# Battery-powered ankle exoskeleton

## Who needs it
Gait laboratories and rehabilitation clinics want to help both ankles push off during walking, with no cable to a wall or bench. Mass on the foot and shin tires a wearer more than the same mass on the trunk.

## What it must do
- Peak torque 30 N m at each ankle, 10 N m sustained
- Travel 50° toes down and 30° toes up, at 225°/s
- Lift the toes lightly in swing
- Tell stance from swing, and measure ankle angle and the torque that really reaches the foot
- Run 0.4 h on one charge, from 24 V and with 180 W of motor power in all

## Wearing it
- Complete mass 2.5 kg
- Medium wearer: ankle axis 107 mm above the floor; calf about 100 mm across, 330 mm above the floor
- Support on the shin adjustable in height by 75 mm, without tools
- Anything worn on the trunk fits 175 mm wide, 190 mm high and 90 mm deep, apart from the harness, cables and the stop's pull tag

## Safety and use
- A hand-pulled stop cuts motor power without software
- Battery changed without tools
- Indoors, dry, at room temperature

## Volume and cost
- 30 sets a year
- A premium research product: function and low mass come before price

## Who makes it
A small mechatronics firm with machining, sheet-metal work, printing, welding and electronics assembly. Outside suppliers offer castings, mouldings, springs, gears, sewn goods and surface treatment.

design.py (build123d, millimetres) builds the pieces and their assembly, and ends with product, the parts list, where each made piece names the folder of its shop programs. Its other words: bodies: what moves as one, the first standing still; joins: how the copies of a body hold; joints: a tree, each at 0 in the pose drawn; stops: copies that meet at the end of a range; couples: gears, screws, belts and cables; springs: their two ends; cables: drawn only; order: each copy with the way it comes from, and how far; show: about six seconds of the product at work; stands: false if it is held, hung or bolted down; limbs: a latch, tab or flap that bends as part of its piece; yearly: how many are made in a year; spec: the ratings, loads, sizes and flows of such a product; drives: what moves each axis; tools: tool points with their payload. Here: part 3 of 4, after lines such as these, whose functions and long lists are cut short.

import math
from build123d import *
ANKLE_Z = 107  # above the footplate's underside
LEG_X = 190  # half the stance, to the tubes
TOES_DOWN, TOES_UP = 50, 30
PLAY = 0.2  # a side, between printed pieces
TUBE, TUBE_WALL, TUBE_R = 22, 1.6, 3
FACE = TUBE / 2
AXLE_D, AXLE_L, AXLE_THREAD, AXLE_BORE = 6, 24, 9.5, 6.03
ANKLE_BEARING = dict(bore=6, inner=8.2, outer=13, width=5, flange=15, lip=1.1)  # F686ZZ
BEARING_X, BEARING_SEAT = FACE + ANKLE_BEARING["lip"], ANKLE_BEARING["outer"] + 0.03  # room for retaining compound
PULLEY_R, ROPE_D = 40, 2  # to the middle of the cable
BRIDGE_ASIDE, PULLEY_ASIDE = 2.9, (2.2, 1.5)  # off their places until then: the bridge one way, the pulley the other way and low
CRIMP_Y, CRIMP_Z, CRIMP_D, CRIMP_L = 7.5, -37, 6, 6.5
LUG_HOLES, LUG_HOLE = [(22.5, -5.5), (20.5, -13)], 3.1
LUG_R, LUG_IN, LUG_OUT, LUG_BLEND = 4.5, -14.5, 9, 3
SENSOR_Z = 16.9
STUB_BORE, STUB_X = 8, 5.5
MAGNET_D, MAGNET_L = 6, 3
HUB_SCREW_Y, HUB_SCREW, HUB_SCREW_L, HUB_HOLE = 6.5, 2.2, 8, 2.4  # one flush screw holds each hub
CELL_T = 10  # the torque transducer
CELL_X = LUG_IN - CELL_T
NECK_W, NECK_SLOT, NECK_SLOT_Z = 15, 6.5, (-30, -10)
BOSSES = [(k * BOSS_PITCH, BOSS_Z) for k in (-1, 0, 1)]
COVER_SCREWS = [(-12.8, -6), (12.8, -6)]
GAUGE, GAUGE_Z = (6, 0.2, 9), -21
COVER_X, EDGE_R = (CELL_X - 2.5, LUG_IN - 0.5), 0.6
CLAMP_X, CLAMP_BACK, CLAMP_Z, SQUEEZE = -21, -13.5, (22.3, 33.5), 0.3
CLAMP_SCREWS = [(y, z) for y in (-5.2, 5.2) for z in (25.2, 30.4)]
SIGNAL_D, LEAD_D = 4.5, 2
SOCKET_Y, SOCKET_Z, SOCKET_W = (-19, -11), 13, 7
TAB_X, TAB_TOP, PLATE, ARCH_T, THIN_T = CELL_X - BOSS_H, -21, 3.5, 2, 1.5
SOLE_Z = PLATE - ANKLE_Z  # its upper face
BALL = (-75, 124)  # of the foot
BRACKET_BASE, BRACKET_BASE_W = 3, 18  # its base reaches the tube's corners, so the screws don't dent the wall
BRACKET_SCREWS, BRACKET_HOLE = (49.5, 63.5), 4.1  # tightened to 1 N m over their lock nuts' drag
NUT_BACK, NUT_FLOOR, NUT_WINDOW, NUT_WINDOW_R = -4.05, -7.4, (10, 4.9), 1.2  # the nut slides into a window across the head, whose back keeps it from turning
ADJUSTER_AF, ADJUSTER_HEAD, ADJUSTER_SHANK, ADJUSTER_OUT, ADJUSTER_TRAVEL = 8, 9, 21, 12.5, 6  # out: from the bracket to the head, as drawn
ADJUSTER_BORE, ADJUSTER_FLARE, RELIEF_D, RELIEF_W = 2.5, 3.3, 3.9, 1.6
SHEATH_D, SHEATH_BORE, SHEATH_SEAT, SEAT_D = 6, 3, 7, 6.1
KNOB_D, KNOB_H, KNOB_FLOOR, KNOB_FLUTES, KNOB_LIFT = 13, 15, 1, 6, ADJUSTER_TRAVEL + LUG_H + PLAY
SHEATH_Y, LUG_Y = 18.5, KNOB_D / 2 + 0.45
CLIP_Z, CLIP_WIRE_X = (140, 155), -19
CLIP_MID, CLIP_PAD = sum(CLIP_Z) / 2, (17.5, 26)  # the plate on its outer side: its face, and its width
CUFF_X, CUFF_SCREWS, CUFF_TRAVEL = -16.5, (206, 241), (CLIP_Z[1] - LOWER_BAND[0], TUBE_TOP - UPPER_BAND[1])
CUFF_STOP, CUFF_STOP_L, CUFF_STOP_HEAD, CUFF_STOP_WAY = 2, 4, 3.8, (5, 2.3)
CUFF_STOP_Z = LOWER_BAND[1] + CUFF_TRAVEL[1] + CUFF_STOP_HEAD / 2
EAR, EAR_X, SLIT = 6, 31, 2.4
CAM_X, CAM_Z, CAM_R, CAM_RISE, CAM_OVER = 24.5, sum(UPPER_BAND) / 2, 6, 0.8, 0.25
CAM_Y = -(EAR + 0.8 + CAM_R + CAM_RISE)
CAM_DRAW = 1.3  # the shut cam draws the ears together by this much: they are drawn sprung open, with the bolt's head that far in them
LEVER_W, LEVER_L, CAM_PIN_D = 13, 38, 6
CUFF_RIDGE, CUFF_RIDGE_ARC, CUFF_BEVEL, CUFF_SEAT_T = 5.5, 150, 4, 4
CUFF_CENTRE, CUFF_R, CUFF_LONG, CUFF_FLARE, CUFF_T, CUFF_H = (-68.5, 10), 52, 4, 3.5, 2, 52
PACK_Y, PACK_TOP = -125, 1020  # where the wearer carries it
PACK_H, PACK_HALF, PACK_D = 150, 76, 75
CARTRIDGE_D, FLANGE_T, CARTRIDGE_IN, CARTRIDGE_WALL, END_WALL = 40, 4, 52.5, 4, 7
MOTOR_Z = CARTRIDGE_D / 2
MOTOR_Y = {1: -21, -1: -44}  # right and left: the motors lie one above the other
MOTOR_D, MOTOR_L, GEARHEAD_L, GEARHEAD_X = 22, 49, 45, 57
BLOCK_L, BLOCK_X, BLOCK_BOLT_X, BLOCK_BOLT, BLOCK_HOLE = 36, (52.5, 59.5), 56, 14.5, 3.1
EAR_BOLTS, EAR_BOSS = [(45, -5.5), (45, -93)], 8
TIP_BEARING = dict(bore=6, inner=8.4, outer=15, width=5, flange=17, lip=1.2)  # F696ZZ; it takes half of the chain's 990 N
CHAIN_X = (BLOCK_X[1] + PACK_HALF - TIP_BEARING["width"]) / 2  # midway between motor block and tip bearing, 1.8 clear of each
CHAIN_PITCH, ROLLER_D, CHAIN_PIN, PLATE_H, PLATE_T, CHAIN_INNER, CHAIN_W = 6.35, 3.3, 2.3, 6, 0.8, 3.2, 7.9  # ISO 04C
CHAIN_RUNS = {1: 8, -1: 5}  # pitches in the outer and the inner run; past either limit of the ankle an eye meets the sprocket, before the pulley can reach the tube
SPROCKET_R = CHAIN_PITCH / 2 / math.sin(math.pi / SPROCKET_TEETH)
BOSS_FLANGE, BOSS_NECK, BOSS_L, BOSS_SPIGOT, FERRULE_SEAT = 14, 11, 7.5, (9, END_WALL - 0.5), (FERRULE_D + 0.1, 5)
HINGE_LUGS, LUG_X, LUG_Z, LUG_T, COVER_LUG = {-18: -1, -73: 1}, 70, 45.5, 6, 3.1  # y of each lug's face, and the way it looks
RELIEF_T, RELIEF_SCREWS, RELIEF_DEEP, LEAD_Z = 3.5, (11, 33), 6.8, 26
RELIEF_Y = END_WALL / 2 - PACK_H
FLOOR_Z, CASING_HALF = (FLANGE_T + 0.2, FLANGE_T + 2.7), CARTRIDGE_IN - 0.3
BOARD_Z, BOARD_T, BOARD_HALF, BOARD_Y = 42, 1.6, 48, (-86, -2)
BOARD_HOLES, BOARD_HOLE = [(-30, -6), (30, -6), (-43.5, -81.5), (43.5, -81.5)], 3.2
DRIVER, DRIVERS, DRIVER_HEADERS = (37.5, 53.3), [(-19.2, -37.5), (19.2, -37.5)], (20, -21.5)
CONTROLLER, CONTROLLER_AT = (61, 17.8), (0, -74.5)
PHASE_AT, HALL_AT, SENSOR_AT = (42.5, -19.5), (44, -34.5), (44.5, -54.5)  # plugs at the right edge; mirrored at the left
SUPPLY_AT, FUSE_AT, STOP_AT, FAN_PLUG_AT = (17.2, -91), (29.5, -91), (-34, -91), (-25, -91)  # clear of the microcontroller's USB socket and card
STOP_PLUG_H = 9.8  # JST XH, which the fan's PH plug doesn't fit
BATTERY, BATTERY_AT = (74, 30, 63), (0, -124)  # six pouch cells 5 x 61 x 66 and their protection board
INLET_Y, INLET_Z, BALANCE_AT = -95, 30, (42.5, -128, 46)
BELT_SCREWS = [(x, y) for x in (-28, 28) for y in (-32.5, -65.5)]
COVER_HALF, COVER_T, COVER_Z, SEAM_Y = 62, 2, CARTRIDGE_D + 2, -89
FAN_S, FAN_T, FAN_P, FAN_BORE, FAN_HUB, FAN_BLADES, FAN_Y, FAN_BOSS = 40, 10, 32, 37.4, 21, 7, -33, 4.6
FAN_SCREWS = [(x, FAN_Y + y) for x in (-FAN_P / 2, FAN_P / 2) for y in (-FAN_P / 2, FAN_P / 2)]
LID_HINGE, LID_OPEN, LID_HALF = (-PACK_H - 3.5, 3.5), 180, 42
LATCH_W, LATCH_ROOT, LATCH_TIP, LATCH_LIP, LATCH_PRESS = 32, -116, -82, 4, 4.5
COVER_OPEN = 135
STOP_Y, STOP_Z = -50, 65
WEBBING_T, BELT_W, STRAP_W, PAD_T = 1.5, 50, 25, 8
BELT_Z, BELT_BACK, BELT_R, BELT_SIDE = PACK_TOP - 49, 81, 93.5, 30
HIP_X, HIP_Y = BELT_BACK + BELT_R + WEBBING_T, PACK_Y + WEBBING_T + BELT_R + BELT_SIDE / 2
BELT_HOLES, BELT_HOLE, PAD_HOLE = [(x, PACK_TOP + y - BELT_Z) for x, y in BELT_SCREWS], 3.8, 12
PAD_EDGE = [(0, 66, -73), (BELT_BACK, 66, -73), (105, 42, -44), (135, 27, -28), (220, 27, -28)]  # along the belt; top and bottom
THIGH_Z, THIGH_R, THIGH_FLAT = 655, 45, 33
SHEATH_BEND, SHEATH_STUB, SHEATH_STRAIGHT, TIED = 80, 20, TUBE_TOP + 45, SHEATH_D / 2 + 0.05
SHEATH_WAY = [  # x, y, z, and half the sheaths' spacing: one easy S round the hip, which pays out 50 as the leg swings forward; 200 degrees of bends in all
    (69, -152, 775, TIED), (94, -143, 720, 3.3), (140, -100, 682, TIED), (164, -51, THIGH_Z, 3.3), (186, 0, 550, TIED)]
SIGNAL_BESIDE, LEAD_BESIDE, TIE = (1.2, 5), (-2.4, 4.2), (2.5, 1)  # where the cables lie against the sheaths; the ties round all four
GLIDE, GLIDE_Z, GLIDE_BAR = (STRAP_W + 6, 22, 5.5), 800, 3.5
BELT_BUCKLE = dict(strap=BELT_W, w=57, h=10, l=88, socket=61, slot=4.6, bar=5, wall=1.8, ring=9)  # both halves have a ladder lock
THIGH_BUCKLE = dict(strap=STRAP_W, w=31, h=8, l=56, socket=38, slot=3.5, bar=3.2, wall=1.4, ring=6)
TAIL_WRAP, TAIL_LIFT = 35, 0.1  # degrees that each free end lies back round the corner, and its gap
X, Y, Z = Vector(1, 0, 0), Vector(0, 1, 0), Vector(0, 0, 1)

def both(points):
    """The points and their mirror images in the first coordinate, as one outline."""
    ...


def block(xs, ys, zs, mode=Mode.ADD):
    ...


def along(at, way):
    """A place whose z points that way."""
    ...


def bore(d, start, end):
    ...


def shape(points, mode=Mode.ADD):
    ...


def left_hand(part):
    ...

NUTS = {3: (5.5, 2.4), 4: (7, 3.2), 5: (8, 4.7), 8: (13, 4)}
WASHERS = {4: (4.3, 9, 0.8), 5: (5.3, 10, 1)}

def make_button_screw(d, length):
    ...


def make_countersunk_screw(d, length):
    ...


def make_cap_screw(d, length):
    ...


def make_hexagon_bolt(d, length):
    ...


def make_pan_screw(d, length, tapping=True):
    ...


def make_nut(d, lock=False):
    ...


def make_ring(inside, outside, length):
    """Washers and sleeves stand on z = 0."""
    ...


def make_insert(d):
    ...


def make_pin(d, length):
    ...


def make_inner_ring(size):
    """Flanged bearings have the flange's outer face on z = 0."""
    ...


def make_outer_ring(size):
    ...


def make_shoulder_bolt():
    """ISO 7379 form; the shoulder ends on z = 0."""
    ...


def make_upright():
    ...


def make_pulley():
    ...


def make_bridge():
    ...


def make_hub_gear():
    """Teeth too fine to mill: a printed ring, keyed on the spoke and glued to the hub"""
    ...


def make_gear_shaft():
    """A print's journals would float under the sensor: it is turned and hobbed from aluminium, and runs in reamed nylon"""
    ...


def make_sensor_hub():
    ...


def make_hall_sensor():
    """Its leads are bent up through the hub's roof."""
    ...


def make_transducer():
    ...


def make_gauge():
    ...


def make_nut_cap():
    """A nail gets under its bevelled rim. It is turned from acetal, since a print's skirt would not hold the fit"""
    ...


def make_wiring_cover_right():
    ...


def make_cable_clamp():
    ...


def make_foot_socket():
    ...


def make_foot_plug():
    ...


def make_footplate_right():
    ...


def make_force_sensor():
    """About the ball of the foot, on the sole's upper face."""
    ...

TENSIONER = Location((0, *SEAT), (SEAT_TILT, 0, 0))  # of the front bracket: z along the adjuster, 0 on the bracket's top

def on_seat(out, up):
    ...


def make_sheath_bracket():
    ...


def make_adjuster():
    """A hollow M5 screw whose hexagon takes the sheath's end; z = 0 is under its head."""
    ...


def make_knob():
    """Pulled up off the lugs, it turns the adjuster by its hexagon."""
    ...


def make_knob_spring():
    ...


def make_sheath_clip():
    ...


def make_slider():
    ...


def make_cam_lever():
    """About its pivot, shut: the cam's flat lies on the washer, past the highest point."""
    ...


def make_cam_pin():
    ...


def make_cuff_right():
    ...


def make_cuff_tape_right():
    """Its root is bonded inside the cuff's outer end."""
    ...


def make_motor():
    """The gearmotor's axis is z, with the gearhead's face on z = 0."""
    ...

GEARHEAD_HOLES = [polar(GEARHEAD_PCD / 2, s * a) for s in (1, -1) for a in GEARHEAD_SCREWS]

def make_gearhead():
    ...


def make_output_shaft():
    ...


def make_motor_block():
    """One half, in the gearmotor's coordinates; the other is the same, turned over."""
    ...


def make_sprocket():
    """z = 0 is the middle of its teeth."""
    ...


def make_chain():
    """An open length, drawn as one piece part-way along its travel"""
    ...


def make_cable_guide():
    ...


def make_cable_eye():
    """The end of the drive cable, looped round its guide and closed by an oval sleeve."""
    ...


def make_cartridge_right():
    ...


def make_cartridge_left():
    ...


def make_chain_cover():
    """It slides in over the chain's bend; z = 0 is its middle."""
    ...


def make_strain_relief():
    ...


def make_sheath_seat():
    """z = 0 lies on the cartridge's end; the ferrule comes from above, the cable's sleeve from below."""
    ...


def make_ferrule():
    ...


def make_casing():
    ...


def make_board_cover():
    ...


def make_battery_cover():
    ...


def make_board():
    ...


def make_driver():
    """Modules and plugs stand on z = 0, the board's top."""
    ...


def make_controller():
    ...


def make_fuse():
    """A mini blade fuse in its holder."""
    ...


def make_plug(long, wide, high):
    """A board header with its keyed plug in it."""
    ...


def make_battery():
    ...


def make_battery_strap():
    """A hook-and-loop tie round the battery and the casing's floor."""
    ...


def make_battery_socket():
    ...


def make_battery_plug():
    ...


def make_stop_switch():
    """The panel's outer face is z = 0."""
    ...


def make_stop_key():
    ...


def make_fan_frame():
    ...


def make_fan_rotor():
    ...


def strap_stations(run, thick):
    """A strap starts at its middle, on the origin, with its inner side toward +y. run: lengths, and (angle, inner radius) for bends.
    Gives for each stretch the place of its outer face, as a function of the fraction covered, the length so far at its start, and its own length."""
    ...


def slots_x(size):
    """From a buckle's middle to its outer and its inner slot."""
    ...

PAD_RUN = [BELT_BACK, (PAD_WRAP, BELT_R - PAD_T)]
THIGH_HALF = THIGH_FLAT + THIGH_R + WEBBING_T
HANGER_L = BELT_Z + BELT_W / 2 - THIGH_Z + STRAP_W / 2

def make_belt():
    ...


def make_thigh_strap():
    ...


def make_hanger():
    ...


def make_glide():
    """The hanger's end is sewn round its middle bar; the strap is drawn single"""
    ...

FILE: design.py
def pad_edge(s):
    """Top and bottom of the pad at s along the belt."""
    (s0, *a), (s1, *b) = next(pair for pair in zip(PAD_EDGE, PAD_EDGE[1:]) if s <= pair[1][0])
    return [u + (v - u) * (s - s0) / (s1 - s0) for u, v in zip(a, b)]


def make_pad():
    (flat, _, _), (move, start, long) = strap_stations(PAD_RUN, PAD_T)
    breaks = [start, *[s for s, _, _ in PAD_EDGE if start < s < start + long], start + long]
    with BuildPart() as pad:
        block((0, start), (0, PAD_T), pad_edge(0))
        for a, b in zip(breaks, breaks[1:]):
            for s in (a + (b - a) * k / 4 for k in range(5)):
                place = move((s - start) / long)
                with BuildSketch(Plane(place * Plane.YZ.location)):
                    top, bottom = pad_edge(s)
                    shape([(0, bottom), (PAD_T, bottom), (PAD_T, top), (0, top)])
            loft()
        mirror(about=Plane.YZ)
        for x, z in BELT_HOLES:
            bore(PAD_HOLE, (x, 0, z), (x, PAD_T, z))
    return pad.part


def ladder(size, s):
    """Cuts both slots of the half at that end, and rounds the bar that the strap leaves by."""
    wide = (-size["strap"] / 2 - 0.5, size["strap"] / 2 + 0.5)
    for x in slots_x(size):
        block((s * x - size["slot"] / 2, s * x + size["slot"] / 2), wide, (0, size["h"]), Mode.SUBTRACT)
    bore(1.4, *[(s * (size["l"] / 2 - size["bar"]), y, 0) for y in wide])


def pocket_depth(size):
    return size["socket"] - 2.6 * size["bar"] - 2 * size["slot"]


def buckle_socket(size):
    """Side-release buckles lie on z = 0, centred on the strap, which runs along x."""
    w, h, mouth = size["w"], size["h"], size["socket"] - size["l"] / 2
    deep = pocket_depth(size)
    with BuildPart() as half:
        with BuildSketch():
            with Locations((mouth - size["socket"] / 2, 0)):
                RectangleRounded(size["socket"], w, 0.1 * w)
            for s in (-1, 1):
                with Locations((mouth - size["ring"] - 0.45 * (deep - size["ring"]), s * 0.62 * w)):
                    Ellipse(0.42 * (deep - size["ring"]), 0.27 * w, mode=Mode.SUBTRACT)
        extrude(amount=h)
        inner = (size["wall"], h - size["wall"])
        block((mouth - deep, mouth), (-0.42 * w, 0.42 * w), inner, Mode.SUBTRACT)
        block((mouth - size["ring"] - 0.86 * (deep - size["ring"]), mouth - size["ring"]), (-w, w), inner, Mode.SUBTRACT)
        ladder(size, -1)
    return half.part


def buckle_plug(size):
    w, h, mouth, ring = size["w"], size["h"], size["socket"] - size["l"] / 2, size["ring"] + 0.05
    tip, arm, thick = pocket_depth(size) - 1, 0.42 * w - 0.2, 0.09 * w
    with BuildPart() as half:
        with BuildSketch(Plane.XY.offset(size["wall"] + 0.1)):
            for s in (-1, 1):
                shape([(mouth + x, s * y) for x, y in [(1, arm - thick), (1, arm), (-ring, arm), (-ring, w / 2), (-(ring + tip) / 2, 0.47 * w), (-tip, 0.24 * w),
                    (-tip, 0.17 * w), (-(ring + tip) / 2, arm - thick)]])
            with Locations((mouth + 1 - 0.42 * tip, 0)):
                Rectangle(0.84 * tip, 0.12 * w)
        extrude(amount=h - 2 * size["wall"] - 0.2)
        with BuildSketch():
            with Locations(((mouth + size["l"] / 2) / 2, 0)):
                RectangleRounded(size["l"] / 2 - mouth, w, 0.05 * w)
        extrude(amount=h)
        ladder(size, 1)
    return half.part


# ================================================================ places
HANDS = (1, -1)  # right, left
HALF_TURN = Rot(0, 0, 180)
LEGS = [Pos(LEG_X, 0, ANKLE_Z), Pos(-LEG_X, 0, ANKLE_Z) * HALF_TURN]  # the left leg takes the same pieces, turned round
MIRRORED = Pos(-LEG_X, 0, ANKLE_Z)  # ... and mirrored ones where they differ
FRONT_REAR = (Location(), HALF_TURN)
PACK = Location((0, PACK_Y, PACK_TOP), (90, 0, 0))
MOTORS = [PACK * Plane((h * GEARHEAD_X, MOTOR_Y[h], MOTOR_Z), x_dir=Y, z_dir=h * X).location for h in HANDS]
CHAINS = [PACK * Plane((h * CHAIN_X, MOTOR_Y[h], MOTOR_Z), x_dir=Y, z_dir=X).location for h in HANDS]
CHAIN_ENDS = [chain * Pos(-n * CHAIN_PITCH, s * SPROCKET_R) for chain in CHAINS for s, n in CHAIN_RUNS.items()]
SHEATH_SEATS = [PACK * along((h * CHAIN_X, -PACK_H, MOTOR_Z + s * SPROCKET_R), -Y) for h in HANDS for s in HANDS]
FERRULE_AT = BOSS_L - FERRULE_SEAT[1]
CARTRIDGE_BOLTS = [(h * x, y) for h in HANDS for x, y in [*[(BLOCK_BOLT_X, MOTOR_Y[h] + y) for y in (-BLOCK_BOLT, BLOCK_BOLT)], *EAR_BOLTS]]
BOARD_TOP = BOARD_Z + BOARD_T
ON_BOARD = PACK * Pos(0, 0, BOARD_TOP)
FAN = PACK * Pos(0, FAN_Y, PACK_D - FAN_T)
STOP = PACK * Plane((-COVER_HALF, STOP_Y, STOP_Z), x_dir=Y, z_dir=-X).location
COVER_SCREW_SEATS = [PACK * along((h * LUG_X, y + way * (COVER_LUG + 2 * PLAY * (h < 0)), LUG_Z), way * Y) for h in HANDS for y, way in HINGE_LUGS.items()]
BELT = Pos(0, PACK_Y, BELT_Z)
HIPS = [Plane((h * HIP_X, HIP_Y, 0), x_dir=h * Y, z_dir=h * X).location for h in HANDS]
THIGHS = [Pos(h * (HIP_X - THIGH_HALF), HIP_Y - THIGH_HALF, THIGH_Z) for h in HANDS]
BELT_FRONT = BELT * Pos(0, 2 * (BELT_R + WEBBING_T) + BELT_SIDE + WEBBING_T + TAIL_LIFT) * Rot(-90, 0, 0)
THIGH_FRONTS = [thigh * Pos(0, 2 * THIGH_HALF + WEBBING_T + TAIL_LIFT) * Rot(-90, 0, 0) for thigh in THIGHS]


def on_legs(*places):
    return [leg * place for leg in LEGS for place in places]


def handed(at, way=Z):
    """A place on the right leg, and its mirror image on the left."""
    return [Pos(h * LEG_X, 0, ANKLE_Z) * along((h * at[0], at[1], at[2]), (h * way.X, way.Y, way.Z)) for h in HANDS]


def sides(points):
    return [(h * x, y) for h in HANDS for x, y in [points]]


def in_pack(x, y, z):
    return (PACK * Pos(x, y, z)).position


def in_leg(h, x, y, z):
    return Vector(h * (LEG_X + x), y, ANKLE_Z + z)


def bundle(h):
    """Planes across the pair of sheaths, from the cartridge to above the upright: x toward the front sheath, y toward the wearer."""
    points = [in_pack(h * CHAIN_X, -PACK_H - SHEATH_STUB, MOTOR_Z), *[Vector(h * x, y, z) for x, y, z, _ in SHEATH_WAY], in_leg(h, 0, 0, SHEATH_STRAIGHT)]
    spine = Edge.make_spline(points, tangents=[-Z, -Z], scale=False)
    return [Plane(p, x_dir=X.cross(spine.tangent_at(p)), z_dir=-h * spine.tangent_at(p)) for p in points]


def strand(h, planes, places):
    """A curve through one place on each of these planes."""
    return Edge.make_spline([plane.from_local_coords(place) for plane, place in zip(planes, places)], tangents=[-h * plane.z_dir for plane in planes], scale=False)


def sheath_way(h, s):
    """From the cartridge round the hip, through the thigh strap and the clip, into the adjuster; s is 1 in front."""
    axis = lambda up: in_leg(h, 0, s * on_seat(0, up)[0], on_seat(0, up)[1])
    head = ADJUSTER_OUT + ADJUSTER_HEAD
    bow = strand(h, bundle(h), [(s * half, 0) for half in (SPROCKET_R, *[half for *_, half in SHEATH_WAY], SHEATH_Y)])
    with BuildLine() as way:
        Line(in_pack(h * CHAIN_X, -PACK_H - FERRULE_AT - 1, MOTOR_Z - s * SPROCKET_R), bow @ 0)
        add(bow)
        FilletPolyline(bow @ 1, in_leg(h, 0, s * SHEATH_Y, CLIP_Z[0] - 3), axis(head + 8), axis(head - SHEATH_SEAT), radius=SHEATH_BEND)
    return way.wire()


def make_sheath(h, s):
    way = sheath_way(h, s)
    with BuildPart() as sheath:
        with BuildSketch(Plane(way @ 0, z_dir=way % 0)):
            Circle(SHEATH_D / 2)
            Circle(SHEATH_BORE / 2, mode=Mode.SUBTRACT)
        sweep(path=way)
    return sheath.part

def make_cable_tie():
    """Round both sheaths and both signal cables."""
    cores = [((-TIED, 0), SHEATH_D), ((TIED, 0), SHEATH_D), (SIGNAL_BESIDE, SIGNAL_D), (LEAD_BESIDE, LEAD_D)]
    with BuildPart() as tie:
        with BuildSketch():
            for grow, mode in ((TIE[1], Mode.ADD), (0.03, Mode.SUBTRACT)):
                with BuildLine(mode=Mode.PRIVATE) as loop:
                    rounds = [(Vector(at), d / 2 + grow) for at, d in cores]
                    touches = []
                    for (a, ra), (b, rb) in zip(rounds, rounds[1:] + rounds[:1]):
                        out = (b - a).normalized().rotate(Axis.Z, -math.degrees(math.acos((ra - rb) / (b - a).length)))
                        touches.append(Line(a + ra * out, b + rb * out))
                    for before, after in zip(touches, touches[1:] + touches[:1]):
                        TangentArc(before @ 1, after @ 0, tangent=before % 1)
                make_face(loop.edges(), mode=mode)
        extrude(amount=TIE[0] / 2, both=True)
        block((-2.3, 2.3), (-SHEATH_D / 2 - 0.5, -SHEATH_D / 2 - 4), (-2.3, 2.3))
    return tie.part


if __name__ == "__main__":
    def copies(piece, places):
        return [place * piece for place in places]

    wiring_cover, footplate, cuff, tape = make_wiring_cover_right(), make_footplate_right(), make_cuff_right(), make_cuff_tape_right()
    bearing_seats = on_legs(*[along((s * BEARING_X, 0, 0), s * X) for s in HANDS])
    tensioners = on_legs(*[end * TENSIONER for end in FRONT_REAR])
    tip_seats = [motor * Pos(0, 0, PACK_HALF - GEARHEAD_X) for motor in MOTORS]
    foot_sockets = handed((CLAMP_X, 0, SOCKET_Z))
    cam = Pos(CAM_X, CAM_Y, CAM_Z)
    assembly = Compound(children=[
        *copies(make_upright(), LEGS),  # Upright
        *copies(make_pulley(), LEGS),  # Pulley
        *copies(make_bridge(), LEGS),  # Pulley bridge
        *copies(make_hub_gear(), LEGS),  # Hub gear
        *copies(make_outer_ring(ANKLE_BEARING), bearing_seats),  # Ankle bearing outer ring
        *copies(make_inner_ring(ANKLE_BEARING), bearing_seats),  # Ankle bearing inner ring
        *copies(make_shoulder_bolt(), on_legs(along((BEARING_X - AXLE_L, 0, 0), X))),  # Shoulder bolt
        *copies(make_ring(*WASHERS[5]), on_legs(along((-BEARING_X, 0, 0), -X))),  # Axle washer
        *copies(make_nut(5, lock=True), on_legs(along((-BEARING_X - WASHERS[5][2], 0, 0), -X))),  # Axle nut
        *copies(make_nut_cap(), on_legs(along((CELL_X, 0, 0), -X))),  # Nut cap
        *copies(make_ring(ROPE_D, CRIMP_D, CRIMP_L), on_legs(*[along((0, s * CRIMP_Y, CRIMP_Z), -s * Y) for s in HANDS])),  # Cable crimp
        *copies(make_gear_shaft(), on_legs(Pos(0, 0, SENSOR_Z))),  # Gear shaft
        *copies(make_pin(MAGNET_D, MAGNET_L), on_legs(along((STUB_X - MAGNET_L, 0, SENSOR_Z), X))),  # Magnet
        *copies(make_sensor_hub(), on_legs(*[end * Pos(0, 0, SENSOR_Z) for end in FRONT_REAR])),  # Sensor hub
        *copies(make_hall_sensor(), on_legs(Pos(0, 0, SENSOR_Z))),  # Hall sensor
        *copies(make_countersunk_screw(HUB_SCREW, HUB_SCREW_L), on_legs(*[along((s * FACE, s * HUB_SCREW_Y, SENSOR_Z), s * X) for s in HANDS])),  # Hub screw
        *copies(make_transducer(), LEGS),  # Torque transducer
        *copies(make_countersunk_screw(3, 30), on_legs(*[along((LUG_OUT, y, z), X) for y, z in both(LUG_HOLES)])),  # Transducer bolt
        *copies(make_gauge(), on_legs(*[Pos(CELL_X + CELL_T / 2, s * (NECK_W + GAUGE[1]) / 2, GAUGE_Z) for s in HANDS])),  # Strain gauge
        LEGS[0] * wiring_cover,  # Wiring cover right-1
        MIRRORED * left_hand(wiring_cover),  # Wiring cover left-1
        *copies(make_pan_screw(2, 8, tapping=False), on_legs(*[along((COVER_X[0], y, z), -X) for y, z in COVER_SCREWS])),  # Wiring cover screw
        *copies(make_cable_clamp(), LEGS),  # Cable clamp
        *copies(make_pan_screw(2.2, 13), on_legs(*[along((COVER_X[0], y, z), -X) for y, z in CLAMP_SCREWS])),  # Cable clamp screw
        *copies(make_foot_socket(), foot_sockets),  # Foot sensor socket
        *copies(make_foot_plug(), foot_sockets),  # Foot sensor plug
        LEGS[0] * footplate,  # Footplate right-1
        MIRRORED * left_hand(footplate),  # Footplate left-1
        *copies(make_button_screw(5, 12), on_legs(*[along((TAB_X - PLATE, y, z), -X) for y, z in BOSSES])),  # Footplate screw
        *copies(make_force_sensor(), handed((*BALL, SOLE_Z))),  # Force sensor
        *copies(make_sheath_bracket(), on_legs(*FRONT_REAR)),  # Sheath bracket
        *copies(make_cap_screw(4, 35), on_legs(*[along((0, -FACE - BRACKET_BASE, z), -Y) for z in BRACKET_SCREWS])),  # Bracket screw
        *copies(make_nut(4, lock=True), on_legs(*[Plane((0, FACE + BRACKET_BASE, z), x_dir=Z, z_dir=Y).location for z in BRACKET_SCREWS])),  # Bracket nut
        *copies(make_nut(5), [seat * Pos(0, 0, NUT_FLOOR) for seat in tensioners]),  # Adjuster nut
        *copies(make_adjuster(), [seat * Pos(0, 0, ADJUSTER_OUT) for seat in tensioners]),  # Adjuster
        *copies(make_knob(), tensioners),  # Tensioner knob
        *copies(make_knob_spring(), [seat * Pos(0, 0, KNOB_FLOOR) for seat in tensioners]),  # Knob spring
        *copies(make_sheath_clip(), LEGS),  # Sheath clip
        *copies(make_insert(3), on_legs(along((FACE + 4.4, 0, CLIP_MID), X))),  # Clip insert
        *copies(make_button_screw(3, 5), on_legs(along((FACE + 5, 0, CLIP_MID), X))),  # Clip screw
        *copies(make_slider(), LEGS),  # Slider
        *copies(make_insert(4), on_legs(*[along((CUFF_X, 0, z), -X) for z in CUFF_SCREWS])),  # Slider insert
        *copies(make_hexagon_bolt(4, 20), on_legs(Location((CAM_X, EAR - CAM_DRAW, CAM_Z), (-90, 0, 0)))),  # Clamp screw
        *copies(make_ring(*WASHERS[4]), on_legs(along((CAM_X, -EAR, CAM_Z), -Y))),  # Cam washer
        *copies(make_cam_pin(), on_legs(cam * Rot(0, 90, 0) * Pos(0, 0, -LEVER_W / 2))),  # Cam pin
        *copies(make_cam_lever(), on_legs(cam)),  # Cam lever
        *copies(make_cap_screw(CUFF_STOP, CUFF_STOP_L), on_legs(along((FACE, 0, CUFF_STOP_Z), X))),  # Cuff stop screw
        LEGS[0] * cuff,  # Cuff right-1
        MIRRORED * left_hand(cuff),  # Cuff left-1
        LEGS[0] * tape,  # Cuff tape right-1
        MIRRORED * left_hand(tape),  # Cuff tape left-1
        *copies(make_button_screw(4, 8), on_legs(*[along((CUFF_X - CUFF_SEAT_T, 0, z), -X) for z in CUFF_SCREWS])),  # Cuff screw
        PACK * make_cartridge_right(),  # Cartridge right-1
        PACK * make_cartridge_left(),  # Cartridge left-1
        *copies(make_motor(), [MOTORS[0], MOTORS[1] * HALF_TURN]),  # Motor
        *copies(make_gearhead(), MOTORS),  # Gearhead
        *copies(make_output_shaft(), MOTORS),  # Output shaft
        *copies(make_sprocket(), [motor * Pos(0, 0, CHAIN_X - GEARHEAD_X) for motor in MOTORS]),  # Sprocket
        *copies(make_motor_block(), [motor * turn for motor in MOTORS for turn in FRONT_REAR]),  # Motor block
        *copies(make_countersunk_screw(2, 5), [motor * Pos(x, y, BLOCK_X[1] - GEARHEAD_X) for motor in MOTORS for x, y in GEARHEAD_HOLES]),  # Gearhead screw
        *copies(make_outer_ring(TIP_BEARING), tip_seats),  # Tip bearing outer ring
        *copies(make_inner_ring(TIP_BEARING), tip_seats),  # Tip bearing inner ring
        *copies(make_chain(), CHAINS),  # Chain
        *copies(make_cable_guide(), CHAIN_ENDS),  # Cable guide
        *copies(make_cable_eye(), CHAIN_ENDS),  # Cable eye
        *copies(make_sheath_seat(), SHEATH_SEATS),  # Sheath seat
        *copies(make_ferrule(), [seat * Pos(0, 0, FERRULE_AT) for seat in SHEATH_SEATS]),  # Ferrule
        make_sheath(1, 1),  # Sheath right front-1
        make_sheath(1, -1),  # Sheath right rear-1
        make_sheath(-1, 1),  # Sheath left front-1
        make_sheath(-1, -1),  # Sheath left rear-1
        *copies(make_cable_tie(), [plane.location for h in HANDS for plane, (*_, half) in zip(bundle(h)[1:], SHEATH_WAY) if half == TIED]),  # Cable tie
        *copies(make_chain_cover(), [PACK * Pos(0, 0, MOTOR_Z) * Rot(0, turn, 0) for turn in (0, 180)]),  # Chain cover
        *copies(make_button_screw(3, 40), [PACK * Pos(x, y, CARTRIDGE_D) for x, y in CARTRIDGE_BOLTS]),  # Cartridge bolt
        *copies(make_nut(3), [PACK * Pos(x, y, 0.1) * Rot(0, 0, 30) for x, y in CARTRIDGE_BOLTS]),  # Cartridge nut
        *copies(make_strain_relief(), [PACK * Plane((h * CARTRIDGE_IN, RELIEF_Y, sum(RELIEF_SCREWS) / 2), x_dir=Y, z_dir=-h * X).location for h in HANDS]),  # Strain relief
        *copies(make_pan_screw(2.9, 9.5), [PACK * along((h * (CARTRIDGE_IN - RELIEF_T), RELIEF_Y, z), -h * X) for h in HANDS for z in RELIEF_SCREWS]),  # Relief screw
        PACK * make_casing(),  # Casing-1
        PACK * Pos(0, 0, BOARD_Z) * make_board(),  # Control board-1
        *copies(make_pan_screw(2.9, 9.5), [ON_BOARD * Pos(x, y) for x, y in BOARD_HOLES]),  # Board screw
        *copies(make_driver(), [ON_BOARD * Pos(at) for at in DRIVERS]),  # Motor driver
        ON_BOARD * Pos(CONTROLLER_AT) * make_controller(),  # Microcontroller-1
        *copies(make_plug(11.8, 8.5, 14), [ON_BOARD * Pos(at) for at in sides(PHASE_AT)]),  # Phase plug
        *copies(make_plug(14.9, 5.8, 9.8), [ON_BOARD * Pos(at) for at in sides(HALL_AT)]),  # Hall plug
        *copies(make_plug(21.9, 4.5, 8), [ON_BOARD * Pos(at) for at in sides(SENSOR_AT)]),  # Leg plug
        ON_BOARD * Pos(SUPPLY_AT) * make_plug(10.2, 5.2, 17),  # Power plug-1
        ON_BOARD * Pos(FUSE_AT) * make_fuse(),  # Fuse-1
        ON_BOARD * Pos(STOP_AT) * make_plug(7.4, 5.8, STOP_PLUG_H),  # Stop plug-1
        ON_BOARD * Pos(FAN_PLUG_AT) * make_plug(5.9, 4.5, 8),  # Fan plug-1
        PACK * Pos(*BATTERY_AT, FLOOR_Z[1]) * make_battery(),  # Battery-1
        PACK * Pos(*BATTERY_AT, FLOOR_Z[1]) * make_battery_strap(),  # Battery strap-1
        PACK * Pos(BALANCE_AT) * make_plug(17.4, 4.1, 7.5),  # Balance plug-1
        PACK * Pos(0, INLET_Y, INLET_Z) * make_battery_socket(),  # Battery socket-1
        PACK * Pos(0, INLET_Y, INLET_Z) * make_battery_plug(),  # Battery plug-1
        PACK * make_board_cover(),  # Board cover-1
        *copies(make_insert(3), [PACK * along((h * LUG_X, y, LUG_Z), way * Y) for h in HANDS for y, way in HINGE_LUGS.items()]),  # Cover insert
        *copies(make_button_screw(3, 8), COVER_SCREW_SEATS),  # Cover screw
        FAN * make_fan_frame(),  # Fan frame-1
        FAN * make_fan_rotor(),  # Fan rotor-1
        *copies(make_insert(3), [PACK * Pos(x, y, PACK_D - FAN_T) for x, y in FAN_SCREWS]),  # Fan insert
        *copies(make_button_screw(3, 14), [PACK * Pos(x, y, PACK_D) for x, y in FAN_SCREWS]),  # Fan screw
        STOP * make_stop_switch(),  # Stop switch-1
        STOP * make_stop_key(),  # Stop key-1
        STOP * Pos(0, 0, -COVER_T - NUTS[8][1]) * make_nut(8),  # Stop nut-1
        PACK * make_battery_cover(),  # Battery cover-1
        *copies(make_pan_screw(2.9, 13), [PACK * along((h * (LID_HALF + 0.2), *LID_HINGE), h * X) for h in HANDS]),  # Hinge screw
        BELT * make_belt(),  # Belt-1
        BELT * Pos(0, WEBBING_T) * make_pad(),  # Belt pad-1
        *copies(make_ring(*WASHERS[4]), [PACK * along((x, y, -WEBBING_T), -Z) for x, y in BELT_SCREWS]),  # Belt washer
        *copies(make_pan_screw(3.5, 13), [PACK * along((x, y, -WEBBING_T - WASHERS[4][2]), -Z) for x, y in BELT_SCREWS]),  # Belt screw
        BELT_FRONT * buckle_socket(BELT_BUCKLE),  # Belt buckle socket-1
        BELT_FRONT * buckle_plug(BELT_BUCKLE),  # Belt buckle plug-1
        *copies(make_hanger(), [hip * Pos(0, BELT_Z + (BELT_W - HANGER_L) / 2) for hip in HIPS]),  # Hanger strap
        *copies(make_glide(), [hip * Pos(0, GLIDE_Z) for hip in HIPS]),  # Hanger glide
        *copies(make_thigh_strap(), THIGHS),  # Thigh strap
        *copies(buckle_socket(THIGH_BUCKLE), THIGH_FRONTS),  # Thigh buckle socket
        *copies(buckle_plug(THIGH_BUCKLE), THIGH_FRONTS),  # Thigh buckle plug
    ])


# ================================================================ product
def made(name, material="PA12", finish="#3c3c3c plastic", **more):
    return {name: {"folder": name.lower().replace(" ", "_"), "material": material, "finish": finish, **more}}


def bought(name, what, material=None, finish=None, grams=None, **more):
    given = {"material": material, "finish": finish, "grams": grams}
    return {name: {"bought": what, **{k: v for k, v in given.items() if v}, **more}}


def bright(name, what):
    return bought(name, what, finish="stainless steel")


def thread(d, pitch, start, end, male=False):
    return {"male": male, "d": d, "pitch": pitch, "from": list(start), "to": list(end)}


CARBON, BLACK, CLOTH, ANODISED = "#4a4b4e plastic", "black plastic", "#1e1f22 fabric", "#3c3c3c anodised aluminium"
GEARMOTOR = "brushless motor 22 mm, 4-pole, 24 V 90 W, with Hall sensors and planetary gearbox 89:1, shaft 6 with a flat"
PIECES = [  # screws in metal threads without a lock nut are set with thread-locker; the clamp screw has a nylon patch, so that its cam can be adjusted
    made("Upright", "aluminium 6061-T6", "#4a4b4e anodised aluminium", threads=[thread(CUFF_STOP, 0.4, (FACE, 0, CUFF_STOP_Z), (FACE - TUBE_WALL, 0, CUFF_STOP_Z))]),
    made("Pulley", "aluminium 7075-T6", ANODISED), made("Pulley bridge"), made("Hub gear"), made("Nut cap", "acetal (POM)"), made("Gear shaft", "aluminium 6061-T6", ANODISED), made("Sensor hub"),
    made("Torque transducer", "aluminium 7075-T6", "aluminium", threads=[
        *[thread(5, 0.8, (TAB_X, y, z), (LUG_IN, y, z)) for y, z in BOSSES],
        *[thread(3, 0.5, (LUG_IN, y, z), (CELL_X, y, z)) for y, z in both(LUG_HOLES)],
        *[thread(2, 0.4, (CELL_X, y, z), (LUG_IN, y, z)) for y, z in COVER_SCREWS]]),
    made("Wiring cover right"), made("Wiring cover left"), made("Cable clamp"),
    *[made(f"Footplate {hand}", "carbon fibre", CARBON) for hand in ("right", "left")], made("Cuff right", finish=CARBON), made("Cuff left", finish=CARBON),
    made("Sheath bracket", "aluminium 6061-T6", ANODISED), made("Sheath seat", "aluminium 6061-T6", ANODISED),
    made("Tensioner knob"), made("Knob spring", "stainless steel 304", "stainless steel"), made("Sheath clip"), made("Slider"), made("Cam lever"),
    made("Adjuster", "stainless steel 303", "stainless steel", threads=[thread(5, 0.8, (0, 0, -ADJUSTER_SHANK), (0, 0, -RELIEF_W), male=True)]),
    made("Cam pin", "stainless steel 303", "stainless steel", threads=[thread(4, 0.7, (0, -CAM_PIN_D / 2, LEVER_W / 2), (0, CAM_PIN_D / 2, LEVER_W / 2))]),
    made("Cartridge right"), made("Cartridge left"), made("Motor block", "aluminium 6061-T6", "aluminium"), made("Chain cover"), made("Strain relief"),
    made("Cable guide", "aluminium 7075-T6", "aluminium"), made("Sprocket", "alloy steel 42CrMo4", "steel"),
    made("Casing"), made("Board cover"), made("Battery cover"),
    made("Control board", "FR4", "purple"),
    made("Belt", "fabric", CLOTH), made("Hanger strap", "fabric", CLOTH), made("Thigh strap", "fabric", CLOTH), made("Belt pad", "foam", "#2a3038 foam"),
    bought("Ankle bearing outer ring", "flanged ball bearing F686ZZ, 6 x 13 x 5", "steel", "steel", 2.1),
    bought("Ankle bearing inner ring", "flanged ball bearing F686ZZ, 6 x 13 x 5", "steel", "steel", 0.9),
    bought("Tip bearing outer ring", "flanged ball bearing F696ZZ, 6 x 15 x 5", "steel", "steel", 3.2),
    bought("Tip bearing inner ring", "flanged ball bearing F696ZZ, 6 x 15 x 5", "steel", "steel", 1.1),
    bought("Shoulder bolt", "shoulder screw 6 x 24, M5, stainless", "stainless steel", "stainless steel", 9, threads=[thread(5, 0.8, (0, 0, -2.4), (0, 0, -AXLE_THREAD), male=True)]),
    bought("Axle washer", "ISO7089 M5"), bought("Axle nut", "ISO7040 M5"), bright("Adjuster nut", "ISO4032 M5"),
    bright("Transducer bolt", "ISO10642 M3x30"), bright("Footplate screw", "ISO7380 M5x12"), bright("Wiring cover screw", "ISO7045 M2x8"),
    bright("Cable clamp screw", "TAPPING 2.2x13"), bought("Magnet", "MAGNET 6x3"),  # magnetised across its diameter
    bought("Hub screw", "countersunk thread-forming screw for plastics 2.2 x 8", "steel", "blackened steel", 0.25,
           threads=[thread(HUB_SCREW, -0.98, (0, 0, -TUBE_WALL), (0, 0, -HUB_SCREW_L), male=True)]),
    bright("Bracket screw", "ISO4762 M4x35"), bright("Bracket nut", "ISO10511 M4"),
    bought("Clip insert", "INSERT M3x4"), bright("Clip screw", "ISO7380 M3x5"), bought("Cuff stop screw", "ISO4762 M2x4", finish="blackened steel"),
    bought("Slider insert", "INSERT M4x4"), bright("Clamp screw", "ISO4017 M4x20"), bright("Cam washer", "ISO7089 M4"), bright("Cuff screw", "ISO7380 M4x8"),
    bought("Gearhead screw", "ISO10642 M2x5"), bright("Cartridge nut", "ISO4032 M3"),
    bought("Cartridge bolt", "button head socket screw M3 x 40, stainless", "stainless steel", "stainless steel", 2.4, threads=[thread(3, 0.5, (0, 0, -20), (0, 0, -40), male=True)]),
    bright("Relief screw", "TAPPING 2.9x9.5"), bought("Board screw", "TAPPING 2.9x9.5"), bright("Cover screw", "ISO7380 M3x8"), bright("Fan screw", "ISO7380 M3x14"),
    bought("Cover insert", "INSERT M3x4"), bought("Fan insert", "INSERT M3x4"),
    bright("Hinge screw", "TAPPING 2.9x13"), bought("Belt washer", "ISO7089 M4"), bought("Belt screw", "TAPPING 3.5x13"),
    bought("Cable crimp", "stop sleeve for 2 mm wire rope, 2.4 kN", "copper", "tin", 1.4),
    bought("Cable eye", "swaged eye of the 2 mm wire rope, with its oval sleeve", "steel", "steel", 1.5),
    bought("Ferrule", "end cap for 6 mm Bowden sheath", "brass", "nickel", 1.1),
    *[bought(f"Sheath {hand} {end}", f"Bowden sheath 6 mm, PTFE liner, 0.76 m, {hand} {end}", "PVC", "#d19a00 plastic", 56, flexible=True)
      for hand in ("right", "left") for end in ("front", "rear")],
    bought("Cable tie", "cable tie 2.5 x 100, nylon, 80 N", "pa66", BLACK, 0.3, flexible=True), bought("Hanger glide", "tri-glide for 25 mm webbing", "pom", BLACK, 1.7),
    bought("Hall sensor", "linear Hall sensor, 3 leads, 3.3 V, 170 mT", "plastic", BLACK, 0.1),
    bought("Strain gauge", "foil strain gauge, two grids of 350 ohm", "polyimide", "#d9b46a plastic", 0.02),
    bought("Force sensor", "force-sensing resistor 56 x 56, laminated, two leads", "PET", "#5a5a5a plastic", 5),
    bought("Foot sensor socket", "latching connector, 2 poles, 3 mm pitch", "nylon", BLACK, 0.5),
    bought("Foot sensor plug", "latching connector, 2 poles, 3 mm pitch", "nylon", BLACK, 0.5),
    *[bought(f"Cuff tape {hand}", f"back-to-back hook-and-loop strap, 30 wide, cut 230 long, {hand}", "fabric", "#4a4b4e fabric", 4) for hand in ("right", "left")],
    bought("Motor", GEARMOTOR, "steel", "stainless steel", 125),
    bought("Gearhead", GEARMOTOR, "steel", "blackened steel", 72, threads=[thread(2, 0.4, (x, y, 0), (x, y, -4)) for x, y in GEARHEAD_HOLES]),
    bought("Output shaft", GEARMOTOR, "steel", "steel", 6),
    bought("Chain", "roller chain 04C-1, open length of 17 pitches", "steel", "steel", 15),
    bought("Motor driver", "brushless servo driver module 50 V, 8 A, 15 A peak", "FR4", "#1f9c86 plastic", 16),
    bought("Microcontroller", "32-bit microcontroller module, 48 pins, 5 V, with its two sockets", "FR4", "#2f6a55 plastic", 11),
    bought("Phase plug", "JST VH header and plug, 3 poles, 10 A", "nylon", BLACK, 2), bought("Hall plug", "JST XH header and plug, 5 poles", "nylon", BLACK, 1),
    bought("Leg plug", "JST PH header and plug, 10 poles", "nylon", BLACK, 1), bought("Power plug", "XT30 board header and plug, 15 A, 30 A peak", "nylon", BLACK, 2),
    bought("Fan plug", "JST PH header and plug, 2 poles", "nylon", BLACK, 0.3), bought("Stop plug", "JST XH header and plug, 2 poles, red", "nylon", "red plastic", 0.5),
    bought("Fuse", "mini blade fuse 20 A 32 V, in a board holder", "nylon", "yellow plastic", 2), bought("Balance plug", "JST XH plug, 7 poles", "nylon", "white plastic", 0.5),
    bought("Battery", "lithium-ion pouch battery 24 V 2000 mAh, 20 A, with protection board and thermistor", "plastic", "#2a5fd0 plastic", 280),
    bought("Battery strap", "hook-and-loop battery tie, 20 wide", "fabric", "#2346b0 fabric", 3),
    bought("Battery socket", "XT60 connector, 30 A", "nylon", BLACK, 3.5), bought("Battery plug", "XT60 connector, 30 A", "nylon", BLACK, 3.5),
    bought("Fan frame", "axial fan 40 x 40 x 10, 5 V, 11 m3/h", "pbt, glass-filled", BLACK, 9.9),
    bought("Fan rotor", "axial fan 40 x 40 x 10, 5 V, 11 m3/h", "pbt, glass-filled", "dark grey plastic", 6.8),
    bought("Stop switch", "emergency pull-stop switch 30 V 1 A, open when its key is out", "steel", "nickel", 6, threads=[thread(8, 1.25, (0, 0, 0), (0, 0, -13),
        male=True)]), bought("Stop nut", "ISO4035 M8"),
    bought("Stop key", "emergency pull-stop switch 30 V 1 A, open when its key is out", "plastic", "#b8342c plastic", 3),
    bought("Belt buckle socket", "belt buckle with side release, adjustable at both ends, for 50 mm webbing", "pom", BLACK, 14),
    bought("Belt buckle plug", "belt buckle with side release, adjustable at both ends, for 50 mm webbing", "pom", BLACK, 10.8),
    bought("Thigh buckle socket", "strap buckle with side release, adjustable at both ends, for 25 mm webbing", "pom", BLACK, 3.8),
    bought("Thigh buckle plug", "strap buckle with side release, adjustable at both ends, for 25 mm webbing", "pom", BLACK, 2.8),
]
BODIES, JOINS, JOINTS, COUPLES, STOPS, SPRINGS, DRIVES, TOOLS, LOADS, ORDER, CABLES = {"frame": []}, [], [], [], [], [], [], [], [], [], []
CABLE_RATIO = round(PULLEY_R / SPROCKET_R, 2)


def xyz(v):
    return [round(c, 3) for c in v]


def put(names, way=None, travel=20, **more):
    names = [names] if isinstance(names, str) else list(names)
    return {"put": names, **({"from": xyz(way), "travel": travel} if way is not None else {}), **more}


def group(name, steps, way=None, travel=20, **more):
    return [{"group": name, "steps": steps}, put("@" + name, way, travel, **more)]


def cable(d, finish, *stretches):
    """stretches: a body and its points, in turn. The cable runs evenly through them, and straight at both ends."""
    points = [(body, Vector(p)) for body, run in zip(stretches[::2], stretches[1::2]) for p in run]
    legs = [(b[1] - a[1]) for a, b in zip(points, points[1:])]
    ways = [legs[0], *[a.normalized() * b.length + b.normalized() * a.length for a, b in zip(legs, legs[1:])], legs[-1]]
    CABLES.append({"d": d, "finish": finish, "through": [[body, xyz(p), xyz(way.normalized())] for (body, p), way in zip(points, ways)]})


OUT, UP = -Y, Z  # the pack's z and y
ORDER.append(put("Casing-1"))

for k, (h, hand) in enumerate(zip(HANDS, ("right", "left"))):
    one = lambda name: f"{name}-{k + 1}"
    own = lambda name: f"{name} {hand}-1"
    some = lambda name, n: [f"{name}-{n * k + i + 1}" for i in range(n)]
    at = lambda *p: xyz((LEGS[k] * Pos(*p)).position)
    foot, outward, ahead = f"{hand} foot", h * X, h * Y  # ahead: the turned leg's own +y

    BODIES[foot] = [one("Pulley"), one("Pulley bridge"), one("Hub gear"), *some("Ankle bearing inner ring", 2), one("Shoulder bolt"), one("Axle washer"), one("Axle nut"), one("Nut cap"),
                    *some("Cable crimp", 2), one("Torque transducer"), *some("Transducer bolt", 4), *some("Strain gauge", 2), own("Wiring cover"), *some("Wiring cover screw", 2),
                    one("Cable clamp"), *some("Cable clamp screw", 4), one("Foot sensor socket"), one("Foot sensor plug"), own("Footplate"), *some("Footplate screw", 3),
                    one("Force sensor")]
    BODIES[f"{hand} sensor gear"] = [one("Gear shaft"), one("Magnet")]
    BODIES[f"{hand} sprocket"] = [one("Output shaft"), one("Sprocket"), one("Tip bearing inner ring")]
    BODIES[f"{hand} cuff"] = [one("Slider"), *some("Slider insert", 2), one("Clamp screw"), one("Cam washer"), one("Cam pin"), own("Cuff"), own("Cuff tape"), *some("Cuff screw", 2)]
    BODIES[f"{hand} lever"] = [one("Cam lever")]
    JOINTS += [
        {"name": f"{hand} ankle", "type": "hinge", "on": "frame", "moves": foot, "at": at(0, 0, 0), "axis": [1, 0, 0], "range": [-TOES_DOWN, TOES_UP]},
        {"name": f"{hand} sprocket", "type": "hinge", "on": "frame", "moves": f"{hand} sprocket", "at": xyz(CHAINS[k].position), "axis": [1, 0, 0]},
        {"name": f"{hand} angle sensor", "type": "hinge", "on": "frame", "moves": f"{hand} sensor gear", "at": at(0, 0, SENSOR_Z), "axis": [1, 0, 0]},
        {"name": f"{hand} cuff height", "type": "slide", "on": "frame", "moves": f"{hand} cuff", "at": at(0, 0, CAM_Z), "axis": [0, 0, 1], "range": list(CUFF_TRAVEL),
         "after": {f"{hand} cam lever": 90}, "holds_by": [one("Slider"), one("Upright")]},
        {"name": f"{hand} cam lever", "type": "hinge", "on": f"{hand} cuff", "moves": f"{hand} lever", "at": at(CAM_X, CAM_Y, CAM_Z), "axis": [-h, 0, 0], "range": [0, 180],
         "holds_by": [one("Cam lever"), one("Cam washer")]}]
    STOPS += [{"joint": f"{hand} cuff height", "at": CUFF_TRAVEL[0], "between": [one("Slider"), one("Sheath clip")]},
              {"joint": f"{hand} cuff height", "at": CUFF_TRAVEL[1], "between": [one("Slider"), one("Cuff stop screw")]}]
    COUPLES += [{"follows": f"{hand} sprocket", "drive": f"{hand} ankle", "ratio": CABLE_RATIO, "cable": True},
                {"follows": f"{hand} angle sensor", "drive": f"{hand} ankle", "ratio": -1, "between": [one("Gear shaft"), one("Hub gear")]}]
    # Gearhead 73%, chain 97% and sheath 76% (friction 0.08 in its liner, over 200 degrees) pass 53%.
    # 45 mN m x 89 x 4.82 at 53% gives 10 N m for good; 9.7 A gives 30. 16,300 rpm is 228 degrees a second.
    DRIVES += [{"joint": f"{hand} ankle", "by": [one("Gearhead"), one("Output shaft")], "rated": 10, "peak": 30, "speed": 225, "brake": False}]
    TOOLS += [{"on": own("Footplate"), "at": xyz(handed((*BALL, SOLE_Z))[k].position), "payload_kg": 1.7}]  # foot and shoe, lifted in the swing; an estimate
    LOADS += [{"joint": f"{hand} ankle", "newton_metres": 30},  # and the shin's share of it, 225 above the axis
              {"on": own("Cuff"), "newtons": 133, "way": [0, 1, 0], "at": xyz(in_leg(h, CUFF_CENTRE[0], CUFF_CENTRE[1] + CUFF_R + CUFF_LONG, 225))}]
    JOINS += [[one("Pulley bridge"), one("Pulley"), "snap"], [one("Hub gear"), one("Pulley"), "glue"],
              [one("Nut cap"), one("Torque transducer"), "press"], [one("Magnet"), one("Gear shaft"), "glue"],
              [one("Hall sensor"), some("Sensor hub", 2)[0], "glue"], [one("Foot sensor socket"), own("Wiring cover"), "glue"], [one("Force sensor"), own("Footplate"), "glue"],
              [own("Cuff tape"), own("Cuff"), "glue"], *[[c, one("Torque transducer"), "glue"] for c in some("Strain gauge", 2)],
              *[[c, one("Upright"), "glue"] for c in some("Ankle bearing outer ring", 2)],  # the axle keeps both flanges on the tube
              [one("Clip insert"), one("Sheath clip"), "press"], *[[c, one("Slider"), "press"] for c in some("Slider insert", 2)],  # inserts are knurled and melted in
              *[[c, own("Cartridge"), "press"] for c in some("Cover insert", 2)],
              [one("Sprocket"), one("Output shaft"), "weld"],  # pressed on hot; a laser seam at the hub's outer end, past the torque's way, keeps it there
              *[[c, own("Cartridge"), "glue"] for c in some("Sheath seat", 2)],
              [one("Tip bearing outer ring"), own("Cartridge"), "glue"], [one("Tip bearing inner ring"), one("Output shaft"), "glue"],
              [one("Chain cover"), own("Cartridge"), "snap"],  # round beads: a finger pulls it out again
              *[[eye, guide, "linked"] for eye, guide in zip(some("Cable eye", 2), some("Cable guide", 2))], *[[c, one("Chain"), "linked"] for c in some("Cable guide", 2)],
              [one("Hanger strap"), "Belt-1", "sew"], [one("Hanger strap"), one("Thigh strap"), "sew"], [one("Hanger glide"), one("Hanger strap"), "sew"],
              [one("Thigh buckle socket"), one("Thigh strap"), "linked"], [one("Thigh buckle plug"), one("Thigh strap"), "linked"]]

    sheaths = [f"Sheath {hand} {end}-1" for end in ("front", "rear")]
    # the ferrules are pushed on; the cable's pull keeps each sheath in its two seats
    JOINS += [*[[c, ferrule, "press"] for c, ferrule in zip(sheaths, some("Ferrule", 2)[::-1])], *[[c, one("Sheath clip"), "snap"] for c in sheaths],
              *[[c, sheaths[0], "tie"] for c in some("Cable tie", 3)]]
    brackets = []
    for end, bracket, nut, adjuster, knob, spring in zip(FRONT_REAR, *[some(n, 2) for n in ("Sheath bracket", "Adjuster nut", "Adjuster", "Tensioner knob", "Knob spring")]):
        seat = Plane(LEGS[k] * end * TENSIONER)
        away = Y if seat.origin.Y > 0 else -Y
        name = f"{hand} {'front' if seat.origin.Y > 0 else 'rear'}"
        BODIES[f"{name} adjuster"], BODIES[f"{name} knob"] = [adjuster], [knob]
        JOINTS += [{"name": f"{name} tension", "type": "screw", "on": "frame", "moves": f"{name} adjuster", "at": xyz(seat.origin), "axis": xyz(seat.z_dir), "pitch": 0.8,
                    "range": [-ADJUSTER_TRAVEL / 0.8 * 360, 0], "after": {f"{name} knob": KNOB_LIFT}},
                   {"name": f"{name} knob", "type": "slide", "on": f"{name} adjuster", "moves": f"{name} knob", "at": xyz(seat.origin), "axis": xyz(seat.z_dir), "range": [0, KNOB_LIFT]}]
        STOPS += [{"joint": f"{name} knob", "at": KNOB_LIFT, "between": [knob, adjuster]}]
        SPRINGS += [{"copy": spring, "from": [f"{name} knob", xyz(seat.origin + KNOB_FLOOR * seat.z_dir)], "to": [f"{name} adjuster", xyz(seat.origin + ADJUSTER_OUT * seat.z_dir)]}]
        brackets += group(f"{name} tensioner", [put(bracket), put(nut, outward, 14), put(knob, seat.z_dir, 5), put(spring, seat.z_dir, 16), put(adjuster, seat.z_dir, 26)], away, 15)

    hubs, outer, inner = some("Sensor hub", 2), some("Ankle bearing outer ring", 2), some("Ankle bearing inner ring", 2)
    in_tube = [one("Upright"), one("Gear shaft"), one("Magnet"), one("Hall sensor"), *hubs, *some("Hub screw", 2)]
    aside = {one("Pulley bridge"): xyz(-(PULLEY_ASIDE[0] + BRIDGE_ASIDE) * outward), **{c: xyz(PULLEY_ASIDE[1] * Z - PULLEY_ASIDE[0] * outward) for c in in_tube}}
    LEG_STEPS = [
        put(one("Upright")),
        *group(f"{hand} angle sensor", [
            put(one("Gear shaft")), put(one("Magnet"), outward, 6), put(hubs[1], -outward, 6),
            *group(f"{hand} sensor hub", [put(hubs[0]), put(one("Hall sensor"), path=[xyz(-3.6 * Z), xyz(-10 * outward)])], outward, 6)], -Z, 42),
        put(some("Hub screw", 2)[0], outward, 10), put(some("Hub screw", 2)[1], -outward, 10),
        put(one("Pulley bridge"), Y, 40),
        # the horns come up beside the bridge's tongues; the two are clicked together, and meshed with the timing pin in, which is then drawn
        *group(f"{hand} pulley", [put(one("Pulley")), put(one("Hub gear"), outward, 10)], -Z, 55, aside=aside),
        put([outer[0], inner[0]], outward, 8), put([outer[1], inner[1]], -outward, 8),
        put(one("Shoulder bolt"), outward, 36), put(one("Axle washer"), -outward, 12), put(one("Axle nut"), -outward, 12),
        *group(f"{hand} transducer", [
            put(one("Torque transducer")), *[put(c, path=[xyz(s * ahead), xyz(-15 * outward)]) for s, c in zip(HANDS, some("Strain gauge", 2))],
            put(own("Wiring cover"), -outward, 15),
            put(some("Wiring cover screw", 2), -outward, 10), put([one("Foot sensor socket"), one("Foot sensor plug")], -Y, 12), put(one("Cable clamp"), -outward, 8),
            put(some("Cable clamp screw", 4), -outward, 12)], -outward, 15),
        put(some("Transducer bolt", 4), outward, 32), put(one("Nut cap"), -outward, 12),
        *brackets, put(some("Bracket nut", 2), ahead, 20), put(some("Bracket screw", 2), -ahead, 60),
        *group(f"{hand} clip", [put(one("Sheath clip")), put(one("Clip insert"), outward, 6)], Z, 160), put(one("Clip screw"), outward, 8),
        *group(f"{hand} cuff", [
            put(one("Slider")), put(some("Slider insert", 2), -outward, 6), put(one("Clamp screw"), ahead, 25), put(one("Cam washer"), -ahead, 15),
            *group(f"{hand} cam", [put(one("Cam lever")), put(one("Cam pin"), outward, 15)], -ahead, 15),
            put(own("Cuff"), -outward, 10), put(some("Cuff screw", 2), -outward, 15), put(own("Cuff tape"), in_place="threaded")], Z, 105),
        put(one("Cuff stop screw"), outward, 8),
        *group(f"{hand} footplate", [put(own("Footplate")), put(one("Force sensor"), Z, 10)], -outward, 15), put(some("Footplate screw", 3), -outward, 15),
        put(some("Cable crimp", 2), -Z, 10)]  # they are slid on and swaged once the cables are drawn through
    bolts, nuts, blocks = some("Cartridge bolt", 4), some("Cartridge nut", 4), some("Motor block", 2)
    ORDER += group(f"{hand} cartridge", [
        put(own("Cartridge")), put(some("Cover insert", 2)[0], -UP, 6), put(some("Cover insert", 2)[1], UP, 6),
        put(some("Sheath seat", 2), -UP, 10), put(some("Ferrule", 2), -UP, 12),
        *group(f"{hand} drive", [
            put([one("Motor"), one("Gearhead"), one("Output shaft")]), put(blocks[0], h * OUT, 20), put(blocks[1], -h * OUT, 20),
            put(some("Gearhead screw", 6), outward, 22), put(one("Sprocket"), outward, 15),
            put(some("Cable guide", 2), outward, 10), put(one("Chain"), in_place="wound"), put(some("Cable eye", 2), in_place="threaded")], -outward, 40),
        put(nuts, -OUT, 6), put(bolts[:2], OUT, 45), put([one("Tip bearing outer ring"), one("Tip bearing inner ring")], outward, 8), put(one("Chain cover"), outward, 20),
        put(one("Strain relief"), -outward, 8), put(some("Relief screw", 2), -outward, 15)], outward, 125)
    # a sheath is bent to push its ends into their seats, and then goes sideways into the clip
    ORDER += [put(bolts[2:], OUT, 45), *group(f"{hand} leg", LEG_STEPS, outward, 50), put(sheaths[0], Y, 10), put(sheaths[1], -Y, 10),
              put(some("Cable tie", 3), in_place="tied")]

four = lambda name: [f"{name}-{i + 1}" for i in range(4)]
BODIES["battery cover"], BODIES["fan"], BODIES["stop key"] = ["Battery cover-1"], ["Fan rotor-1"], ["Stop key-1"]
BODIES["board cover"] = ["Board cover-1", "Fan frame-1", *four("Fan insert"), *four("Fan screw"), "Stop switch-1", "Stop nut-1"]
UNSCREWED = {"upper cover screw": 16 * 360, "lower cover screw": 16 * 360}
for (name, turn), screw, seat in zip(UNSCREWED.items(), four("Cover screw"), COVER_SCREW_SEATS):
    BODIES[name] = [screw]
    JOINTS += [{"name": name, "type": "screw", "on": "frame", "moves": name, "at": xyz(seat.position), "axis": xyz(Plane(seat).z_dir), "pitch": 0.5, "range": [0, turn],
                "comes_out": True}]
JOINTS += [{"name": "battery cover", "type": "hinge", "on": "frame", "moves": "battery cover", "at": xyz(in_pack(0, *LID_HINGE)), "axis": [1, 0, 0], "range": [0, LID_OPEN],
            "after": {"latch": LATCH_PRESS}, "holds_by": ["latch", "Board cover-1"]},
           {"name": "board cover", "type": "hinge", "on": "frame", "moves": "board cover", "at": xyz(in_pack(-LUG_X, FAN_Y, LUG_Z)), "axis": xyz(-UP), "range": [0, COVER_OPEN],
            "after": {**UNSCREWED, "latch": LATCH_PRESS, "battery cover": 90, "stop key": 80}, "holds_by": ["Cover screw-1", "Board cover-1"]},
           # the key sits in the switch on the board cover, and is pulled out and laid aside before that opens
           {"name": "stop key", "type": "slide", "on": "frame", "moves": "stop key", "at": xyz(STOP.position), "axis": [-1, 0, 0], "range": [0, 80], "loose": True},
           {"name": "fan", "type": "hinge", "on": "board cover", "moves": "fan", "at": xyz(FAN.position), "axis": xyz(OUT)}]
ON_THE_BOARD = [f"{name}-{i + 1}" for name, n in (("Phase plug", 2), ("Hall plug", 2), ("Leg plug", 2), ("Power plug", 1), ("Fuse", 1), ("Stop plug", 1), ("Fan plug", 1),
                                                ("Microcontroller", 1)) for i in range(n)]
JOINS += [*[[c, "Control board-1", "solder"] for c in [*ON_THE_BOARD, "Motor driver-1", "Motor driver-2"]],  # modules and plugs pull out of their soldered sockets
          *[[c, "Board cover-1", "press"] for c in four("Fan insert")],
          ["Battery socket-1", "Casing-1", "glue"], ["Battery strap-1", "Battery-1", "tie"], ["Battery strap-1", "Casing-1", "tie"],
          ["Belt pad-1", "Belt-1", "glue"], ["Belt buckle socket-1", "Belt-1", "linked"], ["Belt buckle plug-1", "Belt-1", "linked"]]
ORDER += [
    put(["Battery socket-1", "Battery plug-1"], OUT, 15),
    *group("board", [put("Control board-1"), put(ON_THE_BOARD, OUT, 5), put(["Motor driver-1", "Motor driver-2"], OUT, 15)], OUT, 25), put(four("Board screw"), OUT, 25),
    put(["Battery-1", "Balance plug-1"], OUT, 60), put("Battery strap-1", in_place="threaded"),
    *group("board cover", [put("Board cover-1"), put(four("Fan insert"), OUT, 16), put(["Fan frame-1", "Fan rotor-1"], OUT, 12), put(four("Fan screw"), OUT, 18),
        put(["Stop switch-1", "Stop key-1"], -X, 15), put("Stop nut-1", X, 12)], OUT, 25),
    put(four("Cover screw")[::2], -UP, 12), put(four("Cover screw")[1::2], UP, 12),
    put("Battery cover-1", path=[xyz(-10 * UP), xyz(75 * OUT)]), put("Hinge screw-1", X, 15), put("Hinge screw-2", -X, 15),
    *group("belt", [put(["Belt buckle socket-1", "Belt buckle plug-1"]), put("Belt-1", in_place="threaded")], -OUT, 10), put(four("Belt washer"), -OUT, 10),
    put(four("Belt screw"), -OUT, 15), put("Belt pad-1", -OUT, 30),
    *[step for k, h in enumerate(HANDS) for step in (
        *group(f"hanger {k + 1}", [put(f"Hanger strap-{k + 1}"), put(f"Hanger glide-{k + 1}", -Z, GLIDE_Z - THIGH_Z + 30)], h * X, 10),
        put([f"Thigh buckle socket-{k + 1}", f"Thigh buckle plug-{k + 1}"], Y, 20), put(f"Thigh strap-{k + 1}", in_place="threaded"))]]

# Rails   battery 24 V, 20 A -> XT60 -> wires of 1.5 mm2 -> XT30 -> 20 A blade fuse -> two 50 A transistors, which the pull-stop's contact holds on
#         switched rail 24 V, 19.4 A with both ankles at their peak: pulling the stop cuts drivers and controller without software, and is the off switch
#         5 V, 0.5 A: step-down converter on that rail, for microcontroller, strain bridges and fan; 3.3 V, 0.1 A from a regulator, for radio and sensors
#         the microcontroller reads the battery's voltage, and starts with both drivers disabled; the balance plug is for the charger
# Motors  each from its driver by three wires of 0.75 mm2 to a phase plug; its Hall sensors by a five-core ribbon to a Hall plug
#         the plugs at the board's right edge are channel R and serve the right motor and the right leg; those at its left edge, channel L, the left
# Legs    strain bridge (four cores) and force sensor (two) by the signal cable, the angle sensor by its three-core lead; both end in a leg plug
# Fan     two wires to the fan plug; the stop has two to the stop plug. There are no brakes.
STEEL, GREY, RED, DARK = "steel", "#484843 rubber", "#a82a24 plastic", "black rubber"
